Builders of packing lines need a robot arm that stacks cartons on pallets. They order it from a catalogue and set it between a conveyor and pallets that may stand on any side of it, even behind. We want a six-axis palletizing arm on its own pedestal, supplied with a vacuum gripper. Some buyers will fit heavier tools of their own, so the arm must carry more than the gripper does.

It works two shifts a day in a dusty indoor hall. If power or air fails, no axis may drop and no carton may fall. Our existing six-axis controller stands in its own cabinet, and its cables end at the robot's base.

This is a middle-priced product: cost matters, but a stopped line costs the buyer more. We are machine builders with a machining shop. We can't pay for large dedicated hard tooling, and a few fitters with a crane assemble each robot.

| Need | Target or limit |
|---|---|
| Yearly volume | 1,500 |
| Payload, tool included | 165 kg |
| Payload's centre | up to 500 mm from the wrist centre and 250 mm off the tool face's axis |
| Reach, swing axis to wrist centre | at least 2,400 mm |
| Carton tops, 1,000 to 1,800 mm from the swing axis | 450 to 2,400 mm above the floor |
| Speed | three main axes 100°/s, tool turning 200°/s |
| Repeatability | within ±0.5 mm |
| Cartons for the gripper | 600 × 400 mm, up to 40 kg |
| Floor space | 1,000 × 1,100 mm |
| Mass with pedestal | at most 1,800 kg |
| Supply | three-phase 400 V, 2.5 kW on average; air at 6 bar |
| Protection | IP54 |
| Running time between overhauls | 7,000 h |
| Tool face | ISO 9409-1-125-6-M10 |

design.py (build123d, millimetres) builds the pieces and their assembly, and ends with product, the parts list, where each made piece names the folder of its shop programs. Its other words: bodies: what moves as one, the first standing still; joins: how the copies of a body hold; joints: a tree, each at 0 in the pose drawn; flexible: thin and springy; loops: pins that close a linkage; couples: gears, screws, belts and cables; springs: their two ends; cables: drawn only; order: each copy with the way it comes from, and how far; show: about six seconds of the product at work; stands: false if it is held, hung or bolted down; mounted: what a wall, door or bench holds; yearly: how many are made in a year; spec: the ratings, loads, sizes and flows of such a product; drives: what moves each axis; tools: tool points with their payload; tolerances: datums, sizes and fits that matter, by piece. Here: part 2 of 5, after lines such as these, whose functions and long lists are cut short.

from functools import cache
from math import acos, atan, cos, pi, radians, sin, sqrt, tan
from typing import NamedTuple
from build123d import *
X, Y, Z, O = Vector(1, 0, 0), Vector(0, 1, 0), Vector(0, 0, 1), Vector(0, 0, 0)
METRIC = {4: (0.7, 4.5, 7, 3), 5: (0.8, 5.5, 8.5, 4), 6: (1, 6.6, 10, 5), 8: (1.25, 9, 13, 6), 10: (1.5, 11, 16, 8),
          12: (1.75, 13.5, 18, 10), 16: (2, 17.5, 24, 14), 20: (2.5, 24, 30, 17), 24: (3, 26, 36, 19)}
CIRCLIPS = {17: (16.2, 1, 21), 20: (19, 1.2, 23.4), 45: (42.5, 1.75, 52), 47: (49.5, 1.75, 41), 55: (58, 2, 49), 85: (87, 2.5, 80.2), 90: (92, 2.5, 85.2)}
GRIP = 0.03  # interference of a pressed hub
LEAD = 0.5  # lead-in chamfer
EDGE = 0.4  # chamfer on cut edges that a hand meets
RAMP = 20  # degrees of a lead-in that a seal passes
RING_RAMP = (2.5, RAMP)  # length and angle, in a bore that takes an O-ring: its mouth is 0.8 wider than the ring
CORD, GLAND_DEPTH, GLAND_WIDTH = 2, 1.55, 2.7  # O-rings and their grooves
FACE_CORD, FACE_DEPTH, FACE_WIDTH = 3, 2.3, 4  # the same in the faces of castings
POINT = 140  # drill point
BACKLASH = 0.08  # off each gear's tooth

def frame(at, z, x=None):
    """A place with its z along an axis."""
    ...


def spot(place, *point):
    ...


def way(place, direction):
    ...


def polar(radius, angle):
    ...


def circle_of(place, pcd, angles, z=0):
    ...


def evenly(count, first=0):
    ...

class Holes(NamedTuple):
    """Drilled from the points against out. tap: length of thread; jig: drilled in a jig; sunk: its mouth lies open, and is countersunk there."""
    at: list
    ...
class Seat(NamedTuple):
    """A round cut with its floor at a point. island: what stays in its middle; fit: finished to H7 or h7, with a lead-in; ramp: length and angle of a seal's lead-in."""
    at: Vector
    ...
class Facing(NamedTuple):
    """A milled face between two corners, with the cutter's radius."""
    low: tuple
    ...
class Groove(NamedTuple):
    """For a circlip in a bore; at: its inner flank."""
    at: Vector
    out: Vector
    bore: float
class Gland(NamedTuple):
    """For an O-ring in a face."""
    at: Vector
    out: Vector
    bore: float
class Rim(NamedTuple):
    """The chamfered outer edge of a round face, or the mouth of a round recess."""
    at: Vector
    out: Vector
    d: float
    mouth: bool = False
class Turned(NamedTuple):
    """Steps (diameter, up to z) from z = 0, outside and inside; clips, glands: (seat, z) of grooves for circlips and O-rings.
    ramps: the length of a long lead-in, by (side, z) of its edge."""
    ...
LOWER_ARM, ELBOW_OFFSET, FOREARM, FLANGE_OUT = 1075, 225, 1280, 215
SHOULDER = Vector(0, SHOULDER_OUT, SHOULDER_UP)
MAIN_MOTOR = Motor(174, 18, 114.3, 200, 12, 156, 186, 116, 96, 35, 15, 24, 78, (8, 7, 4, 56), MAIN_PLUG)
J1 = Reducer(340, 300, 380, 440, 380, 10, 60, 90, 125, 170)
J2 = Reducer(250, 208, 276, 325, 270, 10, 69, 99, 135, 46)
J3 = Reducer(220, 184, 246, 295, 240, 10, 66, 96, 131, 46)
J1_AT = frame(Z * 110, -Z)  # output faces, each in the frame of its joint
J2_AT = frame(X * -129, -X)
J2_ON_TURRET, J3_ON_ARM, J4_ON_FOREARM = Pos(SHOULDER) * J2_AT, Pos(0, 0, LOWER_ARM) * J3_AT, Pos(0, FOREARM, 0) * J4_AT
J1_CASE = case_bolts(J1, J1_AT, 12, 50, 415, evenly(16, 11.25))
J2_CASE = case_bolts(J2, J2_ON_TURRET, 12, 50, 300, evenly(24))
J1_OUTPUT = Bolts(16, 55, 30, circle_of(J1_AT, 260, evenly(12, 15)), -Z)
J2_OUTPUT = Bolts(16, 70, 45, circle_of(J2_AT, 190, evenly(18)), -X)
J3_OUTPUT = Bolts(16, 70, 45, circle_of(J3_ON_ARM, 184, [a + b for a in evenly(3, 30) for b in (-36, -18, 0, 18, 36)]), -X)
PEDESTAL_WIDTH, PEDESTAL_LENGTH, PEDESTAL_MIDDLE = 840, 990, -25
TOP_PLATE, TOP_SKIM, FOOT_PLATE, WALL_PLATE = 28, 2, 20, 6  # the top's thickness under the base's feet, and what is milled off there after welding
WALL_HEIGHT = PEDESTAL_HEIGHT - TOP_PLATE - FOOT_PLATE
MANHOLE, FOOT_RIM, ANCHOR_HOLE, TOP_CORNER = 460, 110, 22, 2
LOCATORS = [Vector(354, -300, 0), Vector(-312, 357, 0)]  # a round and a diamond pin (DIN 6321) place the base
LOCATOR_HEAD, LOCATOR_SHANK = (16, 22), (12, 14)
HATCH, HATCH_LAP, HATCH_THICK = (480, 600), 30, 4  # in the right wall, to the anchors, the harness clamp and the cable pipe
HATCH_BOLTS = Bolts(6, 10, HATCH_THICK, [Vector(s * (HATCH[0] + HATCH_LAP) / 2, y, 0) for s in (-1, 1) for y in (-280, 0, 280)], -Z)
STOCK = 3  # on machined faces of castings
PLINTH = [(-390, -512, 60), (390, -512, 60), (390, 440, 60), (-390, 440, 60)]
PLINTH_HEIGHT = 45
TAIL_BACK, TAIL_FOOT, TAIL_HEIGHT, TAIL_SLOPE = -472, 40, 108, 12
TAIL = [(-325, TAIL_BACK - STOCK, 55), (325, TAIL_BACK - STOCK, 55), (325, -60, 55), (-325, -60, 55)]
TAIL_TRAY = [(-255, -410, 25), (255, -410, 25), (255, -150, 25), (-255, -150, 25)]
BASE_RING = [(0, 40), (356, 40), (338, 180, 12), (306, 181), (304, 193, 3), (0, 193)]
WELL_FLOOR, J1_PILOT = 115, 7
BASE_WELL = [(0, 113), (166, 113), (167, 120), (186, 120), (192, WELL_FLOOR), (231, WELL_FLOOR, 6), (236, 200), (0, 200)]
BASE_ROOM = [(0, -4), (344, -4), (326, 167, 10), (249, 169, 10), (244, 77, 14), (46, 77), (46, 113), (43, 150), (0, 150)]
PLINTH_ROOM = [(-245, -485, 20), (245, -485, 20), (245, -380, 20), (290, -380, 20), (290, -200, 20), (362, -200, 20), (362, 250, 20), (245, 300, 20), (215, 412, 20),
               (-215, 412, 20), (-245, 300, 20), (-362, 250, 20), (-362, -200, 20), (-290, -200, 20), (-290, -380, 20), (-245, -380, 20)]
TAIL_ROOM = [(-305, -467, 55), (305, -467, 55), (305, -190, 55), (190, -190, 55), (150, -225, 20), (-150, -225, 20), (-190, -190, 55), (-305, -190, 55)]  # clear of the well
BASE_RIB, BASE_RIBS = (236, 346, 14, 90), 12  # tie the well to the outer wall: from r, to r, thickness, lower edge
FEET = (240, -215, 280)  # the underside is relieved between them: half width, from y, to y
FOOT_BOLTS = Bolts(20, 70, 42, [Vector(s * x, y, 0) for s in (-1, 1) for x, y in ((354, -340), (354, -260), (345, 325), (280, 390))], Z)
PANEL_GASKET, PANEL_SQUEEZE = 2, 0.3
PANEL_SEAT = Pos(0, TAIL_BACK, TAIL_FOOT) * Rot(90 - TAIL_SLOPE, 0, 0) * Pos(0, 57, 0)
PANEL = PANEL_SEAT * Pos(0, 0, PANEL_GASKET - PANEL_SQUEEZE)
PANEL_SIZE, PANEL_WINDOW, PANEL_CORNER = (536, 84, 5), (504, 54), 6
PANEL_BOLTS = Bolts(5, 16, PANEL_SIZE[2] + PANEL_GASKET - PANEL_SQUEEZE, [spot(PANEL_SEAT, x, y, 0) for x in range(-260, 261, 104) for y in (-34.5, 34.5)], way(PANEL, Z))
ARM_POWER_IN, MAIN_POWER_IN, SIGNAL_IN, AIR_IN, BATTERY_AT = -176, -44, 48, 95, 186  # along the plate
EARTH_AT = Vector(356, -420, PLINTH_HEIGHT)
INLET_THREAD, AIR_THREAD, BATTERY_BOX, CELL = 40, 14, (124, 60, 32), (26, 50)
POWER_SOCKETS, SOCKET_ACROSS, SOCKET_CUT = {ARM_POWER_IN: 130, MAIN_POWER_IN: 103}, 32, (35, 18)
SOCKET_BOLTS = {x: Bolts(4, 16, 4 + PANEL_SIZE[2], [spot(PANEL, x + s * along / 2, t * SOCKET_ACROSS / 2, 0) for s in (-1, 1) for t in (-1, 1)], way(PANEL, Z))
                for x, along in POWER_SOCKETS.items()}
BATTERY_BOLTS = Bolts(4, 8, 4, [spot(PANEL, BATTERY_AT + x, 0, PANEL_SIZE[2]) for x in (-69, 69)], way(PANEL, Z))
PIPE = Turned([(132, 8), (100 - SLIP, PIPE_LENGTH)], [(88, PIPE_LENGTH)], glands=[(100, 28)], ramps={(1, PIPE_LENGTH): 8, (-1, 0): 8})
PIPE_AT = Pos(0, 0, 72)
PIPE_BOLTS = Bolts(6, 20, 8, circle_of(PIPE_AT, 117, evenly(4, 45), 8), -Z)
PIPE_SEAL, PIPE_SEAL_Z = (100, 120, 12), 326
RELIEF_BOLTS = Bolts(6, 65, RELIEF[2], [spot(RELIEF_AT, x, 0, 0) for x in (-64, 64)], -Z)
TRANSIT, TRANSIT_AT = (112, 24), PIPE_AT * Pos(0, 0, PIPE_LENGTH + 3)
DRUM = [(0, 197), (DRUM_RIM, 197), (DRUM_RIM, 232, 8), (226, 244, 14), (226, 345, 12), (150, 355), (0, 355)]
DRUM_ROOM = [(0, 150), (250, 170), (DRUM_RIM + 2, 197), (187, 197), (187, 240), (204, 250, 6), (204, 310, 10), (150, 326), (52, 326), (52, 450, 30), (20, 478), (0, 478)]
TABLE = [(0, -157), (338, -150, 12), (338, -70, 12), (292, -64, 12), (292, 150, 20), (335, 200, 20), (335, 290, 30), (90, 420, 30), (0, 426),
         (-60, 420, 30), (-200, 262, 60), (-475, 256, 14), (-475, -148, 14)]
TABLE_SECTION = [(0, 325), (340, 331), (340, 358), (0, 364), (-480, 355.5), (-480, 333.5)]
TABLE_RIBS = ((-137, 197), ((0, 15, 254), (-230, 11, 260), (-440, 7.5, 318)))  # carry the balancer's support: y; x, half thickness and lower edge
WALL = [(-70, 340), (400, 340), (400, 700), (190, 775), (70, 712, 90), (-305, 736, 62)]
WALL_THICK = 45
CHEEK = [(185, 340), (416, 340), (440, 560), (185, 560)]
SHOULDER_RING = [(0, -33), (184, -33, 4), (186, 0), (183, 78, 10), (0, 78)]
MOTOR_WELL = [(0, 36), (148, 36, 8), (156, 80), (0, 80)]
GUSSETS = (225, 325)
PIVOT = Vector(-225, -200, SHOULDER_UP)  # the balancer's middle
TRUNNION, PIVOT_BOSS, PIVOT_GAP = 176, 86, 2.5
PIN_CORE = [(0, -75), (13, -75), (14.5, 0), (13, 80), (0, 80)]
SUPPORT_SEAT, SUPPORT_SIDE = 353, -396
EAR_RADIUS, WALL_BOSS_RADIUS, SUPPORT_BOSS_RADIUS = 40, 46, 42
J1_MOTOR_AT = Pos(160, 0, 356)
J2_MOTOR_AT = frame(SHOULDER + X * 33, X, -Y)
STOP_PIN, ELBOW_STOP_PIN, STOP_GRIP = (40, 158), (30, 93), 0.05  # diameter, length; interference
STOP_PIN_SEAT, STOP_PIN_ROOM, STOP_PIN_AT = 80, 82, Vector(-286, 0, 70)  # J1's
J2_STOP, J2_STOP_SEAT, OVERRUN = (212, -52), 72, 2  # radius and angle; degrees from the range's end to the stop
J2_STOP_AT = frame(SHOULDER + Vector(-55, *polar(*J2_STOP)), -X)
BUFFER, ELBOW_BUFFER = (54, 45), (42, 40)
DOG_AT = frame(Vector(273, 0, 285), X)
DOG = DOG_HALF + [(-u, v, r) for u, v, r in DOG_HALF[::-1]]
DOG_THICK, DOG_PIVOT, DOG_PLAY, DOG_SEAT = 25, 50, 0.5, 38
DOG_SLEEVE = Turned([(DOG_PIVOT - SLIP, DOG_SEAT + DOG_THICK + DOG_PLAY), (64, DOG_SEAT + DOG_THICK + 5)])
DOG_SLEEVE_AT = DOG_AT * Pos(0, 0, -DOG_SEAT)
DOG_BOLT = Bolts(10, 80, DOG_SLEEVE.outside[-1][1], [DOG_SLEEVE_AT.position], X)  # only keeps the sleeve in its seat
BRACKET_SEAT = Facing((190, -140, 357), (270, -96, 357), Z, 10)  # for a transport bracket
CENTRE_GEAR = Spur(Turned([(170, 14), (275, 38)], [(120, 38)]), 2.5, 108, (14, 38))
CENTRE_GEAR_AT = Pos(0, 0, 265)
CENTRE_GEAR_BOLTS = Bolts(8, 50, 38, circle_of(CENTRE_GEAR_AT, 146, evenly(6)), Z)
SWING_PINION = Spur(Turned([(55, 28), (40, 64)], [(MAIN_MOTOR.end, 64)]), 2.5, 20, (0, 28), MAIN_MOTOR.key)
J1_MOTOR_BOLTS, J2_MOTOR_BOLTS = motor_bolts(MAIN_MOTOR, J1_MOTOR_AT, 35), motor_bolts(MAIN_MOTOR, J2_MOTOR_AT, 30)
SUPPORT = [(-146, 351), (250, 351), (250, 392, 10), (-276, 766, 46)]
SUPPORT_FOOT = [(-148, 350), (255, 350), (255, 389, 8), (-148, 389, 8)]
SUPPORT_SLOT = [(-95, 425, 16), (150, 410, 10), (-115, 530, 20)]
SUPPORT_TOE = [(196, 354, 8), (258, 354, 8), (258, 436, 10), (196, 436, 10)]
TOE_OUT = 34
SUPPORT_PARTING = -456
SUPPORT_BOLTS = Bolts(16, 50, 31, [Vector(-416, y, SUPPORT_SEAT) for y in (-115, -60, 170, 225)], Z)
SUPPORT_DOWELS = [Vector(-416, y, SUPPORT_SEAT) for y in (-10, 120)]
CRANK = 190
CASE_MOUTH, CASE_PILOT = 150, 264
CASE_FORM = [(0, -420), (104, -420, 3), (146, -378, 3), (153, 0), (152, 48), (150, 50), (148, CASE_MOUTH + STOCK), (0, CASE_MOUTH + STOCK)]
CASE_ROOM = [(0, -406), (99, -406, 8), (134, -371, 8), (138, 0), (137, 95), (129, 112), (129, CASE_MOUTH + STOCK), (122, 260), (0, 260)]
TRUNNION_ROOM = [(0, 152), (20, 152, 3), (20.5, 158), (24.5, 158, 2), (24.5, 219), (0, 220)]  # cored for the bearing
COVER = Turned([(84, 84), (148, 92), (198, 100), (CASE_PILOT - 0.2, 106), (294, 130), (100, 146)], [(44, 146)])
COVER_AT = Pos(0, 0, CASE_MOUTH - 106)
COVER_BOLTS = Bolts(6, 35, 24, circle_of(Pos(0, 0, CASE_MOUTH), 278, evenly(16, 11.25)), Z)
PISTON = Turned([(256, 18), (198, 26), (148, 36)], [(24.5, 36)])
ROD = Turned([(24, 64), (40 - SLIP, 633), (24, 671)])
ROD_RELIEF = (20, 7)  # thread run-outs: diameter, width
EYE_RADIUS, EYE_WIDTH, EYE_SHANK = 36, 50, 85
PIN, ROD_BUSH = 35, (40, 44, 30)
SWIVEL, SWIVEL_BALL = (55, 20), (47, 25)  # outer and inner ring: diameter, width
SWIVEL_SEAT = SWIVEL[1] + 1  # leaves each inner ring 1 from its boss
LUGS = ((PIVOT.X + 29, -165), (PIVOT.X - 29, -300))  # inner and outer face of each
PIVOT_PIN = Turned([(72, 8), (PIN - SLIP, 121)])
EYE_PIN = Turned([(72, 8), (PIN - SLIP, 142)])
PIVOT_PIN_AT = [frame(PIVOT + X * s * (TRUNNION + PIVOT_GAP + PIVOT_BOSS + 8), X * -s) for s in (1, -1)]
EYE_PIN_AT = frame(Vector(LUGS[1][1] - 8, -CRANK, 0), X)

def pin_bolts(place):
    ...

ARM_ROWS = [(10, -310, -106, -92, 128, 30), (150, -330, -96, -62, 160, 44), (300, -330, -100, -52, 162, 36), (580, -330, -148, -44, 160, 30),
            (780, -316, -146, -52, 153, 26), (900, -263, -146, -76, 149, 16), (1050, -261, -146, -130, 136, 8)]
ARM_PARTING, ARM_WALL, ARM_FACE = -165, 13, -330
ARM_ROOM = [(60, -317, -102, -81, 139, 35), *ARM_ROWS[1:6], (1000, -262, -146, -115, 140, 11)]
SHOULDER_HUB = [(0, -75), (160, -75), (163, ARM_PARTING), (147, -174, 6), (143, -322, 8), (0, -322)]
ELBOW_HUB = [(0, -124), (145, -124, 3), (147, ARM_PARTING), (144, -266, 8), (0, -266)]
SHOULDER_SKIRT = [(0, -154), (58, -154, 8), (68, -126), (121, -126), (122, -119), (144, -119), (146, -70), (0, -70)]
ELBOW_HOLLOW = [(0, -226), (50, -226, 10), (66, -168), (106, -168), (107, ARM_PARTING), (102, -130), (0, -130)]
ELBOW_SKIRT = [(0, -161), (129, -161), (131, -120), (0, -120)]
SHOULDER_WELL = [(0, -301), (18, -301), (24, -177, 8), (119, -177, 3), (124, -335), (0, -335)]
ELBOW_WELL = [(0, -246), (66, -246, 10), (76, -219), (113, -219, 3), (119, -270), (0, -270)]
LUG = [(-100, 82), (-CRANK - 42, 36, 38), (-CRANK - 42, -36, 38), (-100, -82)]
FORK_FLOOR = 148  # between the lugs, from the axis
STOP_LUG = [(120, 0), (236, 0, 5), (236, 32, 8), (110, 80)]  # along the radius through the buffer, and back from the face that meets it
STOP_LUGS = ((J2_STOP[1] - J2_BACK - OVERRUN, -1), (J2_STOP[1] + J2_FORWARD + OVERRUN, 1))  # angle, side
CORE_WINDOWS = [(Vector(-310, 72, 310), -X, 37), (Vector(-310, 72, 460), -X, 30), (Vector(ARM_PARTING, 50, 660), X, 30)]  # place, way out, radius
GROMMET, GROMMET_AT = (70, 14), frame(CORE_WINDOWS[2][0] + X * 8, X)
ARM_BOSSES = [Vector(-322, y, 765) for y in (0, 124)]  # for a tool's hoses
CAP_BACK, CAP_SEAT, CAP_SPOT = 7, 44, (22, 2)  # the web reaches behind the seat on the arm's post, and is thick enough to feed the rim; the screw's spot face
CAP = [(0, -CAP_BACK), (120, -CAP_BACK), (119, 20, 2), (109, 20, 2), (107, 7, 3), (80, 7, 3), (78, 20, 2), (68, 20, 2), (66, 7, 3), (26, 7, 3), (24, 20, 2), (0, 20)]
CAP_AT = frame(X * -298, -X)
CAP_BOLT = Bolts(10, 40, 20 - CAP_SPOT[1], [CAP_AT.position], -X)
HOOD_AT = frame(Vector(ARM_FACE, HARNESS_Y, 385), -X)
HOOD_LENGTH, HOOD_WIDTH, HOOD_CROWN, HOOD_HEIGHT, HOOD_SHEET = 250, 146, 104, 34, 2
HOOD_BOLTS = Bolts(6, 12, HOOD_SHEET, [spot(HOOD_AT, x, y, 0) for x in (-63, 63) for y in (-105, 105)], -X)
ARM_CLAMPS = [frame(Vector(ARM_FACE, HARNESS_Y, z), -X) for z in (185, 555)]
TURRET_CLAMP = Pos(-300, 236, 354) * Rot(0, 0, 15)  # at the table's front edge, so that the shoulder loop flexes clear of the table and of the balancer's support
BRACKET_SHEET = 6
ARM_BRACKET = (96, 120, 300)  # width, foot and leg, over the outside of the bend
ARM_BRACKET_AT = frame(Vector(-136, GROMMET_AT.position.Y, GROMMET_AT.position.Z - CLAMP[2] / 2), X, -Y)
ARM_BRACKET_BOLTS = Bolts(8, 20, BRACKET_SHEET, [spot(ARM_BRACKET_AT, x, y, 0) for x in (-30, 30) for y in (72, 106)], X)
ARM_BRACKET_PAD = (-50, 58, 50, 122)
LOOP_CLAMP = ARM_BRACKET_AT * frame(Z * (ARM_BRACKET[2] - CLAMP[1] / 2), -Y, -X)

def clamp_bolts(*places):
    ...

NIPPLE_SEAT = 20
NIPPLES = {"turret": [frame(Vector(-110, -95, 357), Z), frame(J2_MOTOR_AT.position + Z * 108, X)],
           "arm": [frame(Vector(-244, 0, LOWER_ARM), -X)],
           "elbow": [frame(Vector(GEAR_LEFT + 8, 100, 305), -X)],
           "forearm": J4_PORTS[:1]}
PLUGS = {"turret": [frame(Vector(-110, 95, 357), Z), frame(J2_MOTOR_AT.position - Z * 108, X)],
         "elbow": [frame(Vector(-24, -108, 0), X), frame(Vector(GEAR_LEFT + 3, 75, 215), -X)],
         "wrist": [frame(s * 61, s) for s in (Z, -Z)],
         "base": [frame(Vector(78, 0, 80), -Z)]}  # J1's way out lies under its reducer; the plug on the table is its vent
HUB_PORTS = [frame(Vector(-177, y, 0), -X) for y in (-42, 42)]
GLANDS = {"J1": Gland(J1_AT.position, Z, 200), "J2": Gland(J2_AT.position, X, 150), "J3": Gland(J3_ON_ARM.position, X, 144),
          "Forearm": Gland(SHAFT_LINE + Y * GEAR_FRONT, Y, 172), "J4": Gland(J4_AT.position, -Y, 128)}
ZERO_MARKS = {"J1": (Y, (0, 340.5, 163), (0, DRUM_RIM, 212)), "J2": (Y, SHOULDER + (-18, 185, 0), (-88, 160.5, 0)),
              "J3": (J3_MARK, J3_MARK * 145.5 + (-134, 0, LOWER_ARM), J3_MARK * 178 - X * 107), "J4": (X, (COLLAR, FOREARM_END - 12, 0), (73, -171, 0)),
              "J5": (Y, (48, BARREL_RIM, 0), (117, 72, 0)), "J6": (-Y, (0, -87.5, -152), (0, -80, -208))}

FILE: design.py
def zero_mark(joint, link, place=Pos()):
    out, *points = ZERO_MARKS[joint]
    return Holes([spot(place.inverse(), Vector(points[link]))], way(place.inverse(), out), 6, 8, ream=True, flat=True, jig=True)


# ================================================================ features
def outline(corners):
    with BuildSketch() as sketch:
        Polygon(*[c[:2] for c in corners], align=None)
        for c in corners:
            if len(c) > 2:
                fillet(sketch.vertices().sort_by_distance((*c[:2], 0))[0], c[2])
    face = sketch.face()
    return face if face.normal_at().Z > 0 else -face


def oblong(u0, v0, u1, v1, radius):
    return [(u0, v0, radius), (u1, v0, radius), (u1, v1, radius), (u0, v1, radius)]


def spun(profile, at=O, axis=Z):
    with BuildPart() as body:
        revolve(Plane.XZ * outline(profile), Axis.Z)
    return frame(at, axis) * body.part


def drawn(corners, plane, height, draft=1.5, edge=0):
    """A prism that narrows by its draft as it leaves the plane, with its far edge rounded."""
    face = plane * outline(corners)
    face = face if height > 0 else -face
    with BuildPart() as body:
        extrude(face, abs(height), taper=draft)
        if edge:
            fillet(body.faces().sort_by(Axis(O, face.normal_at()))[-1].edges(), edge)
    return body.part


def boss(at, axis, radius, height, edge=3):
    """A cast boss; radius: at its top."""
    return spun([(0, 0), (radius + height * tan(radians(2)), 0), (radius, height, edge), (0, height)], at, axis)


def sleeve(bore, outside, length, z=0):
    return spun([(bore / 2, z), (outside / 2, z), (outside / 2, z + length), (bore / 2, z + length)])


def stepped(steps, side, ramps, stock=lambda d: 0):
    """The (r, z) line of turned steps, each free edge chamfered. side: 1 outside, -1 in a bore."""
    line, start = [], 0
    for k, (d, end) in enumerate(steps):
        for z, n, inward in ((start, k - 1, 1), (end, k + 1, -1)):
            length, slope = (ramps[side, z], tan(radians(RAMP))) if (side, z) in ramps else (LEAD, 1)
            c = length * slope + stock(d)
            free = not 0 <= n < len(steps) or side * (d - steps[n][0]) > 2 * c
            line += [(d / 2 - side * c, z), (d / 2, z + inward * c / slope)][::inward] if free else [(d / 2, z)]
        start = end
    return line


def ring_for(seat):
    """The root of an O-ring's groove on a spigot; the ring is squeezed by a quarter."""
    return round(seat - 1.5 * CORD)


def turned(t):
    length = t.outside[-1][1]
    with BuildPart() as body:
        add(spun(stepped(t.outside, 1, t.ramps) + (stepped(t.inside, -1, t.ramps)[::-1] or [(0, length), (0, 0)])))
        for seat, z in t.clips:
            add(sleeve(CIRCLIPS[seat][0], seat + 2, CIRCLIPS[seat][1] + 0.1, z), mode=Mode.SUBTRACT)
        for seat, z in t.glands:
            add(sleeve(ring_for(seat), seat + 2, GLAND_WIDTH, z), mode=Mode.SUBTRACT)
    return body.part


def drill_size(holes):
    return round(holes.d - METRIC[holes.d][0], 2) if holes.tap else holes.d


def cutters(cut):
    """The room that a machined feature takes."""
    if isinstance(cut, Holes):
        r = drill_size(cut) / 2
        tip = 0 if cut.flat else r / tan(radians((118 if cut.jig else POINT) / 2))
        mouth = [(r, -cut.tap), (cut.d / 2, -cut.tap)] if cut.tap else []
        mouth += [(cut.d / 2, -EDGE), (cut.d / 2 + EDGE + 0.5, 0.5)] if cut.sunk else [(cut.d / 2, 0.5)]
        hole = spun([(0, -cut.depth - tip), (r, -cut.depth), *mouth, (0, 0.5)])
        return [frame(p, cut.out) * hole for p in cut.at]
    if isinstance(cut, Groove):
        d, thick, _ = CIRCLIPS[cut.bore]
        return [frame(cut.at, cut.out) * sleeve(0, d, thick + 0.1)]
    if isinstance(cut, Gland):
        return [frame(cut.at, cut.out) * sleeve(cut.bore, cut.bore + 2 * FACE_WIDTH, FACE_DEPTH + 0.5, -FACE_DEPTH)]
    if isinstance(cut, Rim) and cut.mouth:
        return [spun([(cut.d / 2 + EDGE + 1, 1), (cut.d / 2 - 1, -EDGE - 1), (cut.d / 2 - 1, 1)], cut.at, cut.out)]
    if isinstance(cut, Rim):
        return [spun([(cut.d / 2 - EDGE - 1, 1), (cut.d / 2 + 1, -EDGE - 1), (cut.d / 2 + 1, 1)], cut.at, cut.out)]
    if isinstance(cut, Facing):
        place = frame((Vector(cut.low) + Vector(cut.high)) / 2, cut.out)
        u, v, _ = (abs(c) for c in spot(place.inverse(), cut.high))
        return [place * Solid.extrude(outline(oblong(-u, -v, u, v, cut.radius)), Z * cut.height)]
    r, core, h = cut.d / 2, cut.island / 2, cut.height
    lead, slope = (cut.ramp[0], tan(radians(cut.ramp[1]))) if cut.ramp else (LEAD, 1)
    if cut.fit and core:
        top = [(r, h + 0.5), (core - (lead + 0.5) * slope, h + 0.5), (core, h - lead)]
    elif cut.fit:
        top = [(r, h - lead), (r + (lead + 0.2) * slope, h + 0.2), (0, h + 0.2)]
    else:
        top = [(r, h), (core, h)]
    return [spun([(core, 0), (r, 0), *top], cut.at, cut.out)]


def machine(cuts):
    """Takes the features off the piece that is being built."""
    if cuts:
        add([room for cut in cuts for room in cutters(cut)], mode=Mode.SUBTRACT)


def blend(radius):
    """Fills the inside corner that the last feature made."""
    fillet(edges(Select.NEW), radius)


def spot_faces(bolts, d, depth=8):
    return Holes([p + bolts.out * depth for p in bolts.heads()], bolts.out, d, depth, flat=True)


def pilot_bore(place, d, depth, z=0):
    """Takes a spigot that comes in against the place's z."""
    return Seat(spot(place, 0, 0, z - depth), way(place, Z), d, depth, fit=True)


def reducer_bore(unit, place, depth):
    """Takes a reducer's spigot with its O-ring."""
    return pilot_bore(place, unit.spigot, depth, -unit.back)._replace(ramp=RING_RAMP)


def nipple_seat(place, wall, sunk=6):
    out = way(place, Z)
    return [Holes([place.position + out * sunk], out, NIPPLE_SEAT, sunk, flat=True), Holes([place.position], out, 6, max(wall, 16), 13)]


def port_holes(places, size, depth, tap=14):
    return [Holes([at.position], way(at, Z), size, depth, tap, jig=True) for at in places]


def key_bar(key, shaft, z, play=0.0):
    """A round-ended key where it lies in a shaft along z, on the +x side."""
    width, height, depth, length = key
    with BuildPart() as bar:
        with BuildSketch(Plane.YZ.offset(shaft / 2 - depth)):
            with Locations((0, z)):
                SlotOverall(length - play, width - play, rotation=90)
        extrude(amount=height)
    return bar.part


def keyway_top(key, bore):
    return round(bore / 2 + key[1] - key[2] + 0.2, 1)


def keyway(key, bore, z0, z1):
    return Solid.make_box(keyway_top(key, bore), key[0], z1 - z0, Plane((0, -key[0] / 2, z0)))


def flank(module, teeth):
    """Radius and half angle along a 20 degree involute tooth, from root to tip."""
    r, involute = module * teeth / 2, lambda a: tan(a) - a
    base, half = r * cos(radians(20)), (pi * module / 2 - BACKLASH) / (2 * r) + involute(radians(20))
    return [(q, half - involute(acos(min(base / q, 1)))) for q in (r + module * k for k in (-1.25, -0.65, 0.15, 1.02))]


def tooth_gap(side, teeth):
    """The gap after the tooth on +x."""
    left = [(q * cos(a), q * sin(a)) for q, a in side]
    right = [(q * cos(2 * pi / teeth - a), q * sin(2 * pi / teeth - a)) for q, a in side]
    with BuildSketch() as gap:
        with BuildLine():
            ThreePointArc(*left[1:])
            ThreePointArc(*right[1:])
            Polyline(left[1], left[0], right[0], right[1])
            Polyline(left[-1], polar(side[-1][0] * 1.03, 180 / teeth), right[-1])
        make_face()
    return gap.face()


def spur_gear(gear, cuts=()):
    with BuildPart() as wheel:
        add(turned(gear.blank))
        gap = Solid.extrude(Pos(0, 0, gear.face[0] - 0.5) * tooth_gap(flank(gear.module, gear.teeth), gear.teeth), Z * (gear.face[1] - gear.face[0] + 1))
        with PolarLocations(0, gear.teeth):
            add(gap, mode=Mode.SUBTRACT)
        if gear.key:
            add(keyway(gear.key, gear.seat(), -1, gear.blank.outside[-1][1] + 1), mode=Mode.SUBTRACT)
        machine(cuts)
    return wheel.part


def mitre_gear(size, hub):
    """Its apex is the origin. hub: the profile behind the teeth, round to the bore."""
    module, teeth, face = size
    cone = module * teeth / sqrt(2)
    toe = 1 - face / cone
    tip, root = [((cone + h) / sqrt(2), (cone - h) / sqrt(2)) for h in (module, -1.4 * module)]
    side = [(tan(pi / 4 + atan(q / cone - 1)), a * sqrt(2) - BACKLASH / cone) for q, a in flank(module, teeth * sqrt(2))]
    with BuildPart() as gear:
        add(spun([(root[0] * toe, root[1] * toe), (tip[0] * toe, tip[1] * toe), tip, root, *hub, (hub[-1][0], root[1] * toe)]))
        gap = Solid.make_loft([(Pos(0, 0, z) * tooth_gap([(q * z, a) for q, a in side], teeth)).outer_wire() for z in (tip[1] * toe - 1, root[1] + 1)], ruled=True)
        with PolarLocations(0, teeth):
            add(gap, mode=Mode.SUBTRACT)
    return gear.part


def casting(form, cores, cuts):
    with BuildPart() as piece:
        add(form)
        for core in cores:
            add(core, mode=Mode.SUBTRACT)
        machine(cuts)
    return piece.part


def open_edges(piece, at, out):
    """The sharp outside edges round the flat faces at this place, each with the face that falls away from it."""
    faces = [f for f in piece.faces().filter_by(GeomType.PLANE) if f.normal_at().dot(out) > 0.9999 and abs((f.center() - at).dot(out)) < 0.01]
    sides = {e: f for f in piece.faces() if (f.center() - at).dot(out) < -0.01 for e in f.edges()}
    return [(e, sides[e]) for f in faces for e in f.outer_wire().edges() if e in sides and sides[e].normal_at(e @ 0.5).dot(out) < 0.7
            and not piece.is_inside(e @ 0.5 + out - sides[e].normal_at(e @ 0.5))]


def deburred(piece, faces):
    with BuildPart() as done:
        add(piece)
        for at, out in faces:
            chamfer([e for e, _ in open_edges(done.part, at, out) if e.length > 30], EDGE)
    return done.part


def side_at(x):
    return Plane.YZ.offset(x)


# ================================================================ pedestal
TOP_HOLES = Holes([Vector(s * 180, y, TOP_PLATE + TOP_SKIM) for s in (-1, 1) for y in (-400, 340)], Z, 9, 33, jig=True)  # drains, which also hold it on the mill
TOP_CUTS = [TOP_HOLES, FOOT_BOLTS.seen_from(Pos(0, 0, -TOP_PLATE)).tapped(through=TOP_PLATE, jig=True),
            Holes([p + Z * TOP_PLATE for p in LOCATORS], Z, LOCATOR_SHANK[0], TOP_PLATE + 2, ream=True, jig=True),
            *[Facing((s * (FEET[0] - 6), y0, TOP_PLATE), (s * 460, y1, TOP_PLATE), Z, 10) for s in (-1, 1) for y0, y1 in ((-560, FEET[1] + 6), (FEET[2] - 6, 510))]]
TOP_FACES = [(Z * (TOP_PLATE + TOP_SKIM), Z), (Z * TOP_PLATE, Z)]


def milled_top():
    with BuildPart() as top:
        with BuildSketch():
            with Locations((0, PEDESTAL_MIDDLE)):
                RectangleRounded(PEDESTAL_WIDTH, PEDESTAL_LENGTH, TOP_CORNER)
            Circle(MANHOLE / 2, mode=Mode.SUBTRACT)
        extrude(amount=TOP_PLATE + TOP_SKIM)
        machine(TOP_CUTS)
    return top.part


def make_pedestal_top():
    return deburred(milled_top(), TOP_FACES)


def make_pedestal_foot():
    with BuildPart() as foot:
        with BuildSketch():
            Rectangle(PEDESTAL_WIDTH, PEDESTAL_LENGTH)
            RectangleRounded(PEDESTAL_WIDTH - 2 * FOOT_RIM, PEDESTAL_LENGTH - 2 * FOOT_RIM, 40, mode=Mode.SUBTRACT)
            with GridLocations(PEDESTAL_WIDTH - FOOT_RIM, (PEDESTAL_LENGTH - FOOT_RIM) / 4, 2, 5):
                Circle(ANCHOR_HOLE / 2, mode=Mode.SUBTRACT)
        extrude(amount=FOOT_PLATE)
    return foot.part


def pedestal_wall(width):
    with BuildPart() as wall:
        with BuildSketch():
            Rectangle(width, WALL_HEIGHT)
        extrude(amount=WALL_PLATE)
    return wall.part


def make_pedestal_side():
    with BuildPart() as wall:
        add(pedestal_wall(PEDESTAL_LENGTH))
        chamfer(wall.edges().filter_by(Axis.Y).group_by(Axis.Z)[0], EDGE)
    return wall.part


ACCESS_CUTS = [HATCH_BOLTS.tapped(jig=True)]


def make_pedestal_access_side():
    with BuildPart() as wall:
        add(make_pedestal_side())
        with BuildSketch():
            RectangleRounded(*HATCH, 60)
        extrude(amount=WALL_PLATE, mode=Mode.SUBTRACT)
        machine(ACCESS_CUTS)
    return wall.part


def make_pedestal_hatch():
    with BuildPart() as hatch:
        with BuildSketch():
            RectangleRounded(HATCH[0] + 2 * HATCH_LAP, HATCH[1] + 2 * HATCH_LAP, 20)
            with Locations(*HATCH_BOLTS.at):
                Circle(METRIC[HATCH_BOLTS.size][1] / 2, mode=Mode.SUBTRACT)
        extrude(amount=HATCH_THICK)
        chamfer(hatch.faces().sort_by(Axis.Z)[0].outer_wire().edges(), EDGE)
    return hatch.part


def make_pedestal_end():
    return pedestal_wall(PEDESTAL_WIDTH - 2 * WALL_PLATE)


# ================================================================ base
@cache
def base_form():
    with BuildPart() as form:
        add(drawn(TAIL, Plane.XY.offset(TAIL_FOOT), TAIL_HEIGHT, TAIL_SLOPE, 8))
        add(drawn(TAIL_TRAY, Plane.XY.offset(TAIL_FOOT + TAIL_HEIGHT + 1), -11, 30), mode=Mode.SUBTRACT)
        add(spun(BASE_RING))
        blend(8)
        add(drawn(PLINTH, Plane.XY.offset(-STOCK), PLINTH_HEIGHT + STOCK, 8, 8))
        blend(8)
        add(spun(BASE_WELL), mode=Mode.SUBTRACT)
        add(boss(STOP_PIN_AT + Z * (STOP_PIN_SEAT + 50), -Z, STOP_PIN_ROOM / 2, 50), mode=Mode.SUBTRACT)
    return form.part


@cache
def base_cores():
    with BuildPart() as core:
        add(spun(BASE_ROOM))
        add(drawn(PLINTH_ROOM, Plane.XY.offset(-STOCK - 1), 37, 3))
        add(drawn(TAIL_ROOM, Plane.XY.offset(-STOCK - 1), 130, TAIL_SLOPE, 8))
        add(drawn(PLINTH_ROOM, Plane.XY.offset(-STOCK - 1), -50, 8))
        start, end, thick, low = BASE_RIB
        rib = drawn(oblong(start, -thick / 2 - 1, end, thick / 2 + 1, 4), Plane.XY.offset(175), low - 175, 1)
        with PolarLocations(0, BASE_RIBS):
            add(rib, mode=Mode.SUBTRACT)
        add(boss(STOP_PIN_AT + Z * 103, -Z, 54, 117), mode=Mode.SUBTRACT)
        add(boss(STOP_PIN_AT - Z * 20, Z, 13, STOP_PIN_SEAT + 35))
        for relief in (oblong(-FEET[0], -520, FEET[0], 448, 4), oblong(-398, FEET[1], 398, FEET[2], 4)):
            add(drawn(relief, Plane.XY.offset(-STOCK), STOCK + TOP_SKIM + 2, 20))
        with BuildSketch(Plane(PANEL_SEAT).offset(STOCK + 0.2)):
            RectangleRounded(*PANEL_WINDOW, PANEL_CORNER)
        extrude(amount=-33)
    return [core.part]


BASE_DRAINS = Holes(circle_of(Pos(0, 0, WELL_FLOOR), 420, evenly(4, 45)), Z, 9, 41, jig=True)  # they also hold it on the mill
BASE_BRACKETS = Holes([Vector(s * 340, y, PLINTH_HEIGHT) for s in (-1, 1) for y in (-175, 220)], Z, 12, 20, 16, jig=True, sunk=True)  # for transport
PANEL_FACE = Facing(spot(PANEL_SEAT, -320, -PANEL_SIZE[1] / 2 - 1, 0), spot(PANEL_SEAT, 320, 75, 0), way(PANEL, Z), 10)
BASE_CUTS = [
    BASE_DRAINS,
    BASE_BRACKETS,
    *[Facing((s * 220, y0, 0), (s * 415, y1, 0), -Z, 10) for s in (-1, 1) for y0, y1 in ((-535, -195), (260, 460))],
    Seat(Z * 80, -Z, 140, 5),
    spot_faces(J1_OUTPUT, 25, 4),
    PIPE_BOLTS.tapped(),
    J1_OUTPUT.clear(past=4),
    Seat(Z * 114, -Z, 100, 34, fit=True, ramp=RING_RAMP),
    Seat(J1_AT.position + Z * J1_PILOT, Z, J1.body + 8, 5),
    Seat(J1_AT.position, Z, J1.carrier, J1_PILOT, fit=True),
    GLANDS["J1"],
    *nipple_seat(PLUGS["base"][0], 32, 4),
    Seat(STOP_PIN_AT, Z, STOP_PIN[0], STOP_PIN_SEAT, fit=True),
    Holes([STOP_PIN_AT + Vector(-57, 0, STOP_PIN_SEAT + 5)], -X, 8, 18, jig=True),  # drains the room round the pin
    Holes(LOCATORS, -Z, LOCATOR_HEAD[0], LOCATOR_HEAD[1] + 3, ream=True, flat=True, jig=True),
    zero_mark("J1", 0),
    spot_faces(FOOT_BOLTS, 38, 4),
    FOOT_BOLTS.clear(from_face=True),
    PANEL_FACE,
    PANEL_BOLTS.tapped(),
    Holes([EARTH_AT], Z, 8, 22, 19, jig=True),
    RELIEF_BOLTS.tapped(jig=True),
]


def make_base():
    return casting(base_form(), base_cores(), BASE_CUTS)


PANEL_CUTS = [BATTERY_BOLTS.seen_from(PANEL).tapped(through=PANEL_SIZE[2], jig=True), *[bolts.seen_from(PANEL).clear(from_face=True, jig=True) for bolts in SOCKET_BOLTS.values()]]


def make_connector_plate():
    with BuildPart() as plate:
        with BuildSketch():
            RectangleRounded(*PANEL_SIZE[:2], PANEL_CORNER)
            for x, along in POWER_SOCKETS.items():
                with Locations((x, 0)):
                    RectangleRounded(along - SOCKET_CUT[1], SOCKET_CUT[0], 2, mode=Mode.SUBTRACT)
            for x, d in ((SIGNAL_IN, INLET_THREAD + 0.5), (AIR_IN, AIR_THREAD + 0.5), (BATTERY_AT, 13)):
                with Locations((x, 0)):
                    Circle(d / 2, mode=Mode.SUBTRACT)
            with Locations(*[(p.X, p.Y) for p in PANEL_BOLTS.seen_from(PANEL).at]):
                Circle(METRIC[PANEL_BOLTS.size][1] / 2, mode=Mode.SUBTRACT)
        extrude(amount=PANEL_SIZE[2])
        chamfer(plate.faces().sort_by(Axis.Z)[-1].outer_wire().edges(), EDGE)
        machine(PANEL_CUTS)
    return plate.part


def make_panel_gasket():
    with BuildPart() as gasket:
        with BuildSketch():
            RectangleRounded(*PANEL_SIZE[:2], PANEL_CORNER)
            RectangleRounded(*PANEL_WINDOW, PANEL_CORNER, mode=Mode.SUBTRACT)
            with Locations(*[(p.X, p.Y) for p in PANEL_BOLTS.seen_from(PANEL).at]):
                Circle(METRIC[PANEL_BOLTS.size][1] / 2, mode=Mode.SUBTRACT)
        extrude(amount=PANEL_GASKET)
    return gasket.part


def turned_piece(steps, cuts=()):
    with BuildPart() as piece:
        add(turned(steps))
        machine(cuts)
    return piece.part


PIPE_CUTS = [PIPE_BOLTS.seen_from(PIPE_AT).clear(jig=True)]


def make_cable_pipe():
    return turned_piece(PIPE, PIPE_CUTS)


CENTRE_GEAR_CUTS = [CENTRE_GEAR_BOLTS.seen_from(CENTRE_GEAR_AT).clear(jig=True)]


def make_centre_gear():
    return spur_gear(CENTRE_GEAR, CENTRE_GEAR_CUTS)


def make_swing_pinion():
    return spur_gear(SWING_PINION)


# ================================================================ turret
WALL_BOSS = Vector(PIVOT.X + TRUNNION + PIVOT_GAP, PIVOT.Y, PIVOT.Z)


@cache
def turret_form():
    with BuildPart() as form:
        extrude(Plane.XY.offset(300) * outline(TABLE), 80)
        extrude(Plane.XZ * outline(TABLE_SECTION), 500, both=True, mode=Mode.INTERSECT)
        add(spun(DRUM))
        for y in TABLE_RIBS[0]:
            loft([side_at(x) * outline(oblong(y - half, low, y + half, 345, 5)) for x, half, low in TABLE_RIBS[1]], ruled=True)
        add(drawn(WALL, side_at(0), WALL_THICK, 2, 8))
        add(drawn(CHEEK, side_at(0), 54, 2, 8))
        add(spun(SHOULDER_RING, SHOULDER, X))
        for y in GUSSETS:
            loft([side_at(x) * outline(oblong(y - half, 335, y + half, top, 6)) for x, half, top in ((40, 14, 490), (225, 10, 362))])
        add(boss(Vector(0, PIVOT.Y, PIVOT.Z), -X, WALL_BOSS_RADIUS, STOCK - WALL_BOSS.X))
        add(drawn(oblong(-46, 241, 46, 345, 34), side_at(205), 63, 1))
        add(boss(DOG_AT.position - X * 10, X, 37, 10 + STOCK, 2))
        ear = J2_STOP_AT.position
        add(boss(Vector(0, ear.Y, ear.Z), -X, EAR_RADIUS, STOCK - ear.X))
        add(boss(Vector(0, ear.Y, ear.Z), X, 41, 50, 10))
        add(spun(MOTOR_WELL, SHOULDER, X), mode=Mode.SUBTRACT)
    return form.part


@cache
def turret_cores():
    reducer_room = [(0, 5), (J2.spigot / 2 - 4, 5), (J2.spigot / 2 - STOCK, -33), (J2.spigot / 2 - 8, -70), (0, -70)]
    return [Rot(0, 0, 90) * spun(DRUM_ROOM), spun(reducer_room, SHOULDER, X), spun(PIN_CORE, Vector(0, PIVOT.Y, PIVOT.Z), X)]


# Drain holes, which also hold it on the mill
TABLE_HOLES = Holes([Vector(x, y, 361) for x, y in ((312, -110), (300, 255), (-345, -110), (-225, 225))], Z, 9, 42, jig=True)

TURRET_CUTS = [
    TABLE_HOLES,
    Seat(spot(J1_AT, 0, 0, -J1.back), -Z, 540, 5),
    reducer_bore(J1, J1_AT, 42),
    Seat(Z * (PIPE_SEAL_Z + PIPE_SEAL[2]), -Z, PIPE_SEAL[1], PIPE_SEAL[2], fit=True),
    J1_CASE.tapped(),
    Seat(spot(TRANSIT_AT, 0, 0, TRANSIT[1]), -Z, TRANSIT[0], TRANSIT_AT.position.Z + TRANSIT[1] - PIPE_SEAL_Z - PIPE_SEAL[2], fit=True),
    Facing((70, -90, J1_MOTOR_AT.position.Z), (250, 90, J1_MOTOR_AT.position.Z), Z, 10, 9),
    Facing((-520, -200, SUPPORT_SEAT), (-388, 305, SUPPORT_SEAT), Z, 10),
    Seat(TURRET_CLAMP.position, Z, 92, 8),
    pilot_bore(J1_MOTOR_AT, MAIN_MOTOR.pilot, 7),
    Seat(spot(J1_MOTOR_AT, 0, 0, -46), Z, 62, 40),
    J1_MOTOR_BOLTS.tapped(),
    SUPPORT_BOLTS.tapped(through=27),
    Holes(SUPPORT_DOWELS, Z, 10, 14, ream=True),
    clamp_bolts(TURRET_CLAMP).tapped(),
    *nipple_seat(NIPPLES["turret"][0], 34),
    *nipple_seat(PLUGS["turret"][0], 34),
    Seat(spot(J2_ON_TURRET, 0, 0, -J2.back), -X, 332, 5),
    reducer_bore(J2, J2_ON_TURRET, 38),
    Seat(WALL_BOSS, -X, 104, 5),
    Seat(J2_STOP_AT.position, -X, 86, 5),
    Rim(J2_STOP_AT.position, -X, 2 * EAR_RADIUS),
    Rim(WALL_BOSS, -X, 2 * WALL_BOSS_RADIUS),
    pilot_bore(J2_STOP_AT, STOP_PIN[0], J2_STOP_SEAT),
    J2_CASE.tapped(),
    Facing((335, -200, 300), (335, -20, 385), X, 10),
    Seat(DOG_AT.position, X, 80, 5),
    pilot_bore(DOG_AT, DOG_PIVOT, DOG_SEAT),
    DOG_BOLT.tapped(),
    Seat(J2_MOTOR_AT.position, X, 250, 5),
    pilot_bore(J2_MOTOR_AT, MAIN_MOTOR.pilot, 7),
    Seat(spot(J2_MOTOR_AT, 0, 0, -26), X, 62, 20),
    J2_MOTOR_BOLTS.tapped(),
    *nipple_seat(NIPPLES["turret"][1], 27)[1:],
    *nipple_seat(PLUGS["turret"][1], 27)[1:],
    Seat(WALL_BOSS + X * PIVOT_BOSS, X, 78, 8),
    Rim(Vector(WALL_THICK, PIVOT.Y, PIVOT.Z), X, 78, mouth=True),
    Seat(WALL_BOSS - X, X, PIN, PIVOT_BOSS + 1, fit=True),
    pin_bolts(PIVOT_PIN_AT[0]).tapped(),
    BRACKET_SEAT,
    Holes([(Vector(BRACKET_SEAT.low) + BRACKET_SEAT.high) / 2 + s * 22 for s in (X, -X)], Z, 12, 19, 15),
    zero_mark("J1", 1),
    zero_mark("J2", 0),
]
TURRET_FACES = [(Z * SUPPORT_SEAT, Z), (TURRET_CLAMP.position, Z)]  # their edges lie open


def milled_turret():
    return casting(turret_form(), turret_cores(), TURRET_CUTS)


def make_turret():
    return deburred(milled_turret(), TURRET_FACES)


def make_stop_dog():
    with BuildPart() as dog:
        with BuildSketch():
            add(outline(DOG))
            Circle((DOG_PIVOT + DOG_PLAY) / 2, mode=Mode.SUBTRACT)
        extrude(amount=DOG_THICK)
    return dog.part


DOG_SLEEVE_CUTS = [DOG_BOLT.seen_from(DOG_SLEEVE_AT).clear(jig=True)]


def make_dog_sleeve():
    return turned_piece(DOG_SLEEVE, DOG_SLEEVE_CUTS)


def stop_pin(size):
    return Turned([(size[0] - 0.5, 4), (size[0] + STOP_GRIP, size[1])])


def make_stop_pin():
    return turned_piece(stop_pin(STOP_PIN))


def make_elbow_stop_pin():
    return turned_piece(stop_pin(ELBOW_STOP_PIN))


# ================================================================ balancer
SUPPORT_BOSS = Vector(PIVOT.X - TRUNNION - PIVOT_GAP, PIVOT.Y, PIVOT.Z)


@cache
def support_form():
    parting, hub = side_at(SUPPORT_PARTING), Vector(SUPPORT_PARTING, PIVOT.Y, PIVOT.Z)
    with BuildPart() as form:
        for side in (1, -1):
            add(drawn(SUPPORT, parting, 16 * side, 3, 6))
        for side in (1, -1):
            add(drawn(SUPPORT_SLOT, parting.offset(17 * side), -17 * side, 10), mode=Mode.SUBTRACT)
        add(drawn(SUPPORT_FOOT, parting, 63, 1))
        blend(5)
        add(drawn(SUPPORT_FOOT, parting, -19, 1))
        add(boss(hub, X, SUPPORT_BOSS_RADIUS, SUPPORT_BOSS.X - SUPPORT_PARTING + STOCK))
        blend(5)
        add(boss(hub, -X, SUPPORT_BOSS_RADIUS, SUPPORT_PARTING - SUPPORT_BOSS.X + PIVOT_BOSS + STOCK))
        add([drawn(SUPPORT_TOE, parting, height, 2, 3) for height in (-TOE_OUT, 22)])
    return form.part


def support_cores():
    return [spun(PIN_CORE, Vector(SUPPORT_PARTING, PIVOT.Y, PIVOT.Z), X)]


SUPPORT_HOLES = Holes([Vector(SUPPORT_PARTING + 16, y, z) for y, z in ((-135, 440), (-165, 530), (-100, 585), (20, 510))], X, 6, 34, jig=True)
SUPPORT_CUTS = [
    SUPPORT_HOLES,
    Holes([Vector(SUPPORT_PARTING - TOE_OUT, y, 408) for y in (213, 241)], -X, 12, 24, 20, jig=True, sunk=True),  # for a transport bracket
    Facing((-500, -240, SUPPORT_SEAT), (-370, 345, SUPPORT_SEAT), -Z, 40),
    SUPPORT_BOLTS.clear(from_face=True, past=6),
    Holes(SUPPORT_DOWELS, -Z, 10.1, 16),
    spot_faces(SUPPORT_BOLTS, 28, 6),
    Facing((SUPPORT_SIDE, -240, 320), (SUPPORT_SIDE, 345, 420), X, 40),
    Seat(SUPPORT_BOSS, X, 96, 5),
    Seat(SUPPORT_BOSS - X * PIVOT_BOSS, -X, 96, 5),
    *[Rim(at, out, 2 * SUPPORT_BOSS_RADIUS) for at, out in ((SUPPORT_BOSS, X), (SUPPORT_BOSS - X * PIVOT_BOSS, -X))],
    Seat(SUPPORT_BOSS + X * 0.5, -X, PIN, PIVOT_BOSS + 0.5, fit=True),
    pin_bolts(PIVOT_PIN_AT[1]).tapped(),
]
SUPPORT_FACES = [(X * SUPPORT_SIDE, X)]  # its edges lie open


def milled_support():
    return casting(support_form(), support_cores(), SUPPORT_CUTS)


def make_balancer_support():
    return deburred(milled_support(), SUPPORT_FACES)


@cache
def case_form():
    with BuildPart() as form:
        add(Rot(0, 0, 90) * spun(CASE_FORM))
        for side in (X, -X):
            add(spun([(0, 120), (58, 120), (40, TRUNNION + 2), (0, TRUNNION + STOCK)], O, side))
    return form.part


def case_cores():
    return [spun(CASE_ROOM), *[spun(TRUNNION_ROOM, O, side) for side in (X, -X)]]


# Vents, which also hold it on the mill
END_VENTS = Holes(circle_of(Pos(0, 0, -420), 170, evenly(4, 45)), -Z, 6, 16, jig=True, sunk=True)
# With the lower arm upright, an M12 screw here takes the springs' 14 kN off the pins, so that they can be drawn
JACK_HOLE = Holes([Z * -420], -Z, 12, 22, 18, jig=True, sunk=True)
CASE_CUTS = [
    END_VENTS,
    JACK_HOLE,
    Seat(Z * CASE_MOUTH, Z, 310, 5),
    pilot_bore(Pos(0, 0, CASE_MOUTH), CASE_PILOT, 8),
    Seat(Z * 100, Z, CASE_PILOT - 1, CASE_MOUTH - 100),  # the throat, which piston and outer spring pass
    COVER_BOLTS.tapped(),
    *[cut for side in (X, -X) for cut in (Seat(side * TRUNNION, side, 90, 5), pilot_bore(frame(side * TRUNNION, side), SWIVEL[0] - GRIP, SWIVEL_SEAT),
                                          Seat(side * (TRUNNION - SWIVEL_SEAT - 6), side, SWIVEL_BALL[0], 7))],
]


def make_balancer_case():
    return casting(case_form(), case_cores(), CASE_CUTS)


COVER_CUTS = [COVER_BOLTS.seen_from(COVER_AT).clear(jig=True)]


def make_balancer_cover():
    return turned_piece(COVER, COVER_CUTS)


def make_balancer_piston():
    return turned_piece(PISTON)


ROD_RELIEFS = (ROD.outside[0][1] - ROD_RELIEF[1], ROD.outside[1][1])


def make_balancer_rod():
    with BuildPart() as rod:
        add(turned(ROD))
        for z in ROD_RELIEFS:
            add(sleeve(ROD_RELIEF[0], 26, ROD_RELIEF[1], z), mode=Mode.SUBTRACT)
    return rod.part


EYE = [(-EYE_SHANK, -24, 4), (-35, -EYE_RADIUS, 40), (EYE_RADIUS, -EYE_RADIUS, 35), (EYE_RADIUS, EYE_RADIUS, 35), (-35, EYE_RADIUS, 40), (-EYE_SHANK, 24, 4)]
EYE_THREAD = Holes([Vector(-EYE_SHANK, 0, EYE_WIDTH / 2)], -X, 24, 48, 43)
EYE_GROOVE = Groove(Z * (EYE_WIDTH + SWIVEL[1]) / 2, Z, SWIVEL[0])
EYE_CUTS = [pilot_bore(Pos(0, 0, EYE_WIDTH), SWIVEL[0] - GRIP, EYE_GROOVE.at.Z), Seat(Z * -0.5, Z, SWIVEL_BALL[0], EYE_WIDTH / 2), EYE_GROOVE, EYE_THREAD]


def make_rod_eye():
    with BuildPart() as eye:
        extrude(outline(EYE), EYE_WIDTH)
        machine(EYE_CUTS)
    return eye.part


PIN_CUTS = [pin_bolts(Pos()).clear(jig=True)]


def make_pivot_pin():
    return turned_piece(PIVOT_PIN, PIN_CUTS)


def make_eye_pin():
    return turned_piece(EYE_PIN, PIN_CUTS)


# ================================================================ lower arm
def arm_section(z, outer, inner, rear, front, bevel, wall=0):
    outer, inner, rear, front, r = outer + wall, inner - wall, rear + wall, front - wall, 3 if wall else 12
    return Plane.XY.offset(z) * outline([(outer, rear + bevel, r), (ARM_PARTING, rear), (inner, rear + 2, r), (inner, front - 2, r), (ARM_PARTING, front), (outer, front - 4, r)])


@cache
def arm_form():
    elbow = Z * LOWER_ARM
    with BuildPart() as form:
        loft([arm_section(*row) for row in ARM_ROWS], ruled=True)
        add(spun(SHOULDER_HUB, O, X))
        add(spun(ELBOW_HUB, elbow, X))
        add(drawn(LUG, side_at(ARM_PARTING), LUGS[1][1] - ARM_PARTING - STOCK, 1, 3))
        blend(5)
        for p in ARM_BOSSES:
            add(boss(p + X * 12, -X, 11, 12, 2))
        add(drawn(oblong(*ARM_BRACKET_PAD, 8), Plane(ARM_BRACKET_AT).offset(-14), 14 + STOCK, 5))
        for angle, side in STOP_LUGS:
            add(Rot(angle, 0, 0) * drawn([(u, side * (BUFFER[0] / 2 + v), *r) for u, v, *r in STOP_LUG], side_at(ARM_PARTING), 62, 1))
        for room, at in ((SHOULDER_SKIRT, O), (SHOULDER_WELL, O), (ELBOW_SKIRT, elbow), (ELBOW_WELL, elbow)):
            add(spun(room, at, X), mode=Mode.SUBTRACT)
    return form.part


@cache
def arm_cores():
    with BuildPart() as room:
        loft([arm_section(*row, ARM_WALL) for row in ARM_ROOM], ruled=True)
        add([spun([(0, -340), (142, -340), (146, ARM_PARTING), (158, -100), (0, -100)], O, X), frame(Vector(-340, 0, LOWER_ARM), X) * sleeve(0, 282, 240)], mode=Mode.SUBTRACT)
        for at, out, radius in CORE_WINDOWS:
            add(boss(at, out, radius, 60))
    with BuildPart() as fork:  # the gap between the lugs; above the eye its floor is flat, which leaves a bridge that feeds the outer lug
        with BuildSketch(side_at(LUGS[1][0])):
            with Locations((-CRANK, 0)):
                Rectangle(160, 190)
            Circle(FORK_FLOOR, mode=Mode.SUBTRACT)
            Rectangle(FORK_FLOOR, FORK_FLOOR, align=(Align.MAX, Align.MIN), mode=Mode.SUBTRACT)
        extrude(amount=LUGS[0][0] - LUGS[1][0])
    return [room.part, fork.part, spun(ELBOW_HOLLOW, Z * LOWER_ARM, X)]


WEB_HOLES = [Holes([Vector(x, 72, 600)], out, 6, 18, jig=True) for x, out in ((-329, -X), (-147, X))]
ARM_CUTS = [
    *port_holes(HUB_PORTS, 8, 25),
    *WEB_HOLES,
    Seat(X * -78, X, 330, 5),
    Rim(X * -78, X, 2 * SHOULDER_HUB[1][0]),
    Seat(J2_AT.position + X * 7, X, J2.body + 8, 5),
    Seat(J3_ON_ARM.position + X * 7, X, J3.body + 8, 5),
    Seat(J2_AT.position, X, J2.carrier, 7, fit=True),
    Seat(J3_ON_ARM.position, X, J3.carrier, 7, fit=True),
    GLANDS["J2"],
    GLANDS["J3"],
    zero_mark("J2", 1),
    zero_mark("J3", 0),
    J2_OUTPUT.clear(from_face=True, past=4),
    J3_OUTPUT.clear(from_face=True, past=4),
    spot_faces(J2_OUTPUT, 25, 4),
    spot_faces(J3_OUTPUT, 25, 4),
    Seat(CAP_AT.position, -X, 60, 5),
    CAP_BOLT.tapped(),
    *nipple_seat(NIPPLES["arm"][0], 20, 3),
    Seat(Vector(LUGS[1][1], -CRANK, 0), -X, 78, 5),
    Seat(Vector(LUGS[0][1] + 1, -CRANK, 0), -X, PIN, LUGS[0][1] + 1 - LUGS[1][1], fit=True),
    pin_bolts(EYE_PIN_AT).tapped(),
    Seat(GROMMET_AT.position, X, GROMMET[0], GROMMET[1]),
    Holes(ARM_BOSSES, -X, 8, 12.5, 10, jig=True, sunk=True),
    Facing(spot(ARM_BRACKET_AT, -62, ARM_BRACKET_PAD[1] - 4, 0), spot(ARM_BRACKET_AT, 62, ARM_BRACKET_PAD[3] + 6, 0), X, 10),
    ARM_BRACKET_BOLTS.tapped(),
    HOOD_BOLTS.tapped(through=ARM_WALL),
    clamp_bolts(*ARM_CLAMPS).tapped(through=ARM_WALL),
]
ARM_FACES = [(ARM_BRACKET_AT.position, X)]  # its edges lie open


def milled_arm():
    return casting(arm_form(), arm_cores(), ARM_CUTS)


def make_lower_arm():
    return deburred(milled_arm(), ARM_FACES)


@cache
def cap_form():
    with BuildPart() as form:
        add(spun(CAP))
        spoke = drawn(oblong(18, -6, 74, 6, 2), Plane.XY.offset(5), 13, 5, 0.8)
        with PolarLocations(0, 3, 30):
            add(spoke)
    return form.part


CAP_CUTS = [Seat(O, -Z, CAP_SEAT, CAP_BACK + 1), spot_faces(CAP_BOLT.seen_from(CAP_AT), *CAP_SPOT), CAP_BOLT.seen_from(CAP_AT).clear()]


def make_shoulder_cap():
    return casting(cap_form(), [], CAP_CUTS)


def make_harness_cover():
    t, crown, top = HOOD_SHEET, HOOD_CROWN / 2, HOOD_HEIGHT
    under = [(HOOD_WIDTH / 2, 0), (crown - t, 0, 2 * t), (crown - t, top - t, t)]
    over = [(crown, top, 2 * t), (crown, t, t), (HOOD_WIDTH / 2, t)]
    with BuildPart() as cover:
        extrude(Plane.XZ * outline(over + under + [(-c[0], *c[1:]) for c in (over + under)[::-1]]), HOOD_LENGTH / 2, both=True)
        machine([HOOD_BOLTS.seen_from(HOOD_AT).clear()])
    return cover.part


def angle_bracket(size):
    """Its foot lies on z = 0 along +y, and its leg stands along z."""
    (width, foot, leg), t = size, BRACKET_SHEET
    with BuildPart() as bracket:
        extrude(Plane.YZ * outline([(0, 0, 2 * t), (foot, 0), (foot, t), (t, t, t), (t, leg), (0, leg)]), width / 2, both=True)
        fillet(bracket.edges().filter_by(Axis.Z).group_by(Axis.Y)[-1] + bracket.edges().filter_by(Axis.Y).group_by(Axis.Z)[-1], t)
    return bracket.part


ARM_BRACKET_CUTS = [ARM_BRACKET_BOLTS.seen_from(ARM_BRACKET_AT).clear(from_face=True, jig=True), clamp_bolts(LOOP_CLAMP).seen_from(ARM_BRACKET_AT).tapped(jig=True)]


def make_arm_harness_bracket():
    with BuildPart() as bracket:
        add(angle_bracket(ARM_BRACKET))
        machine(ARM_BRACKET_CUTS)
    return bracket.part
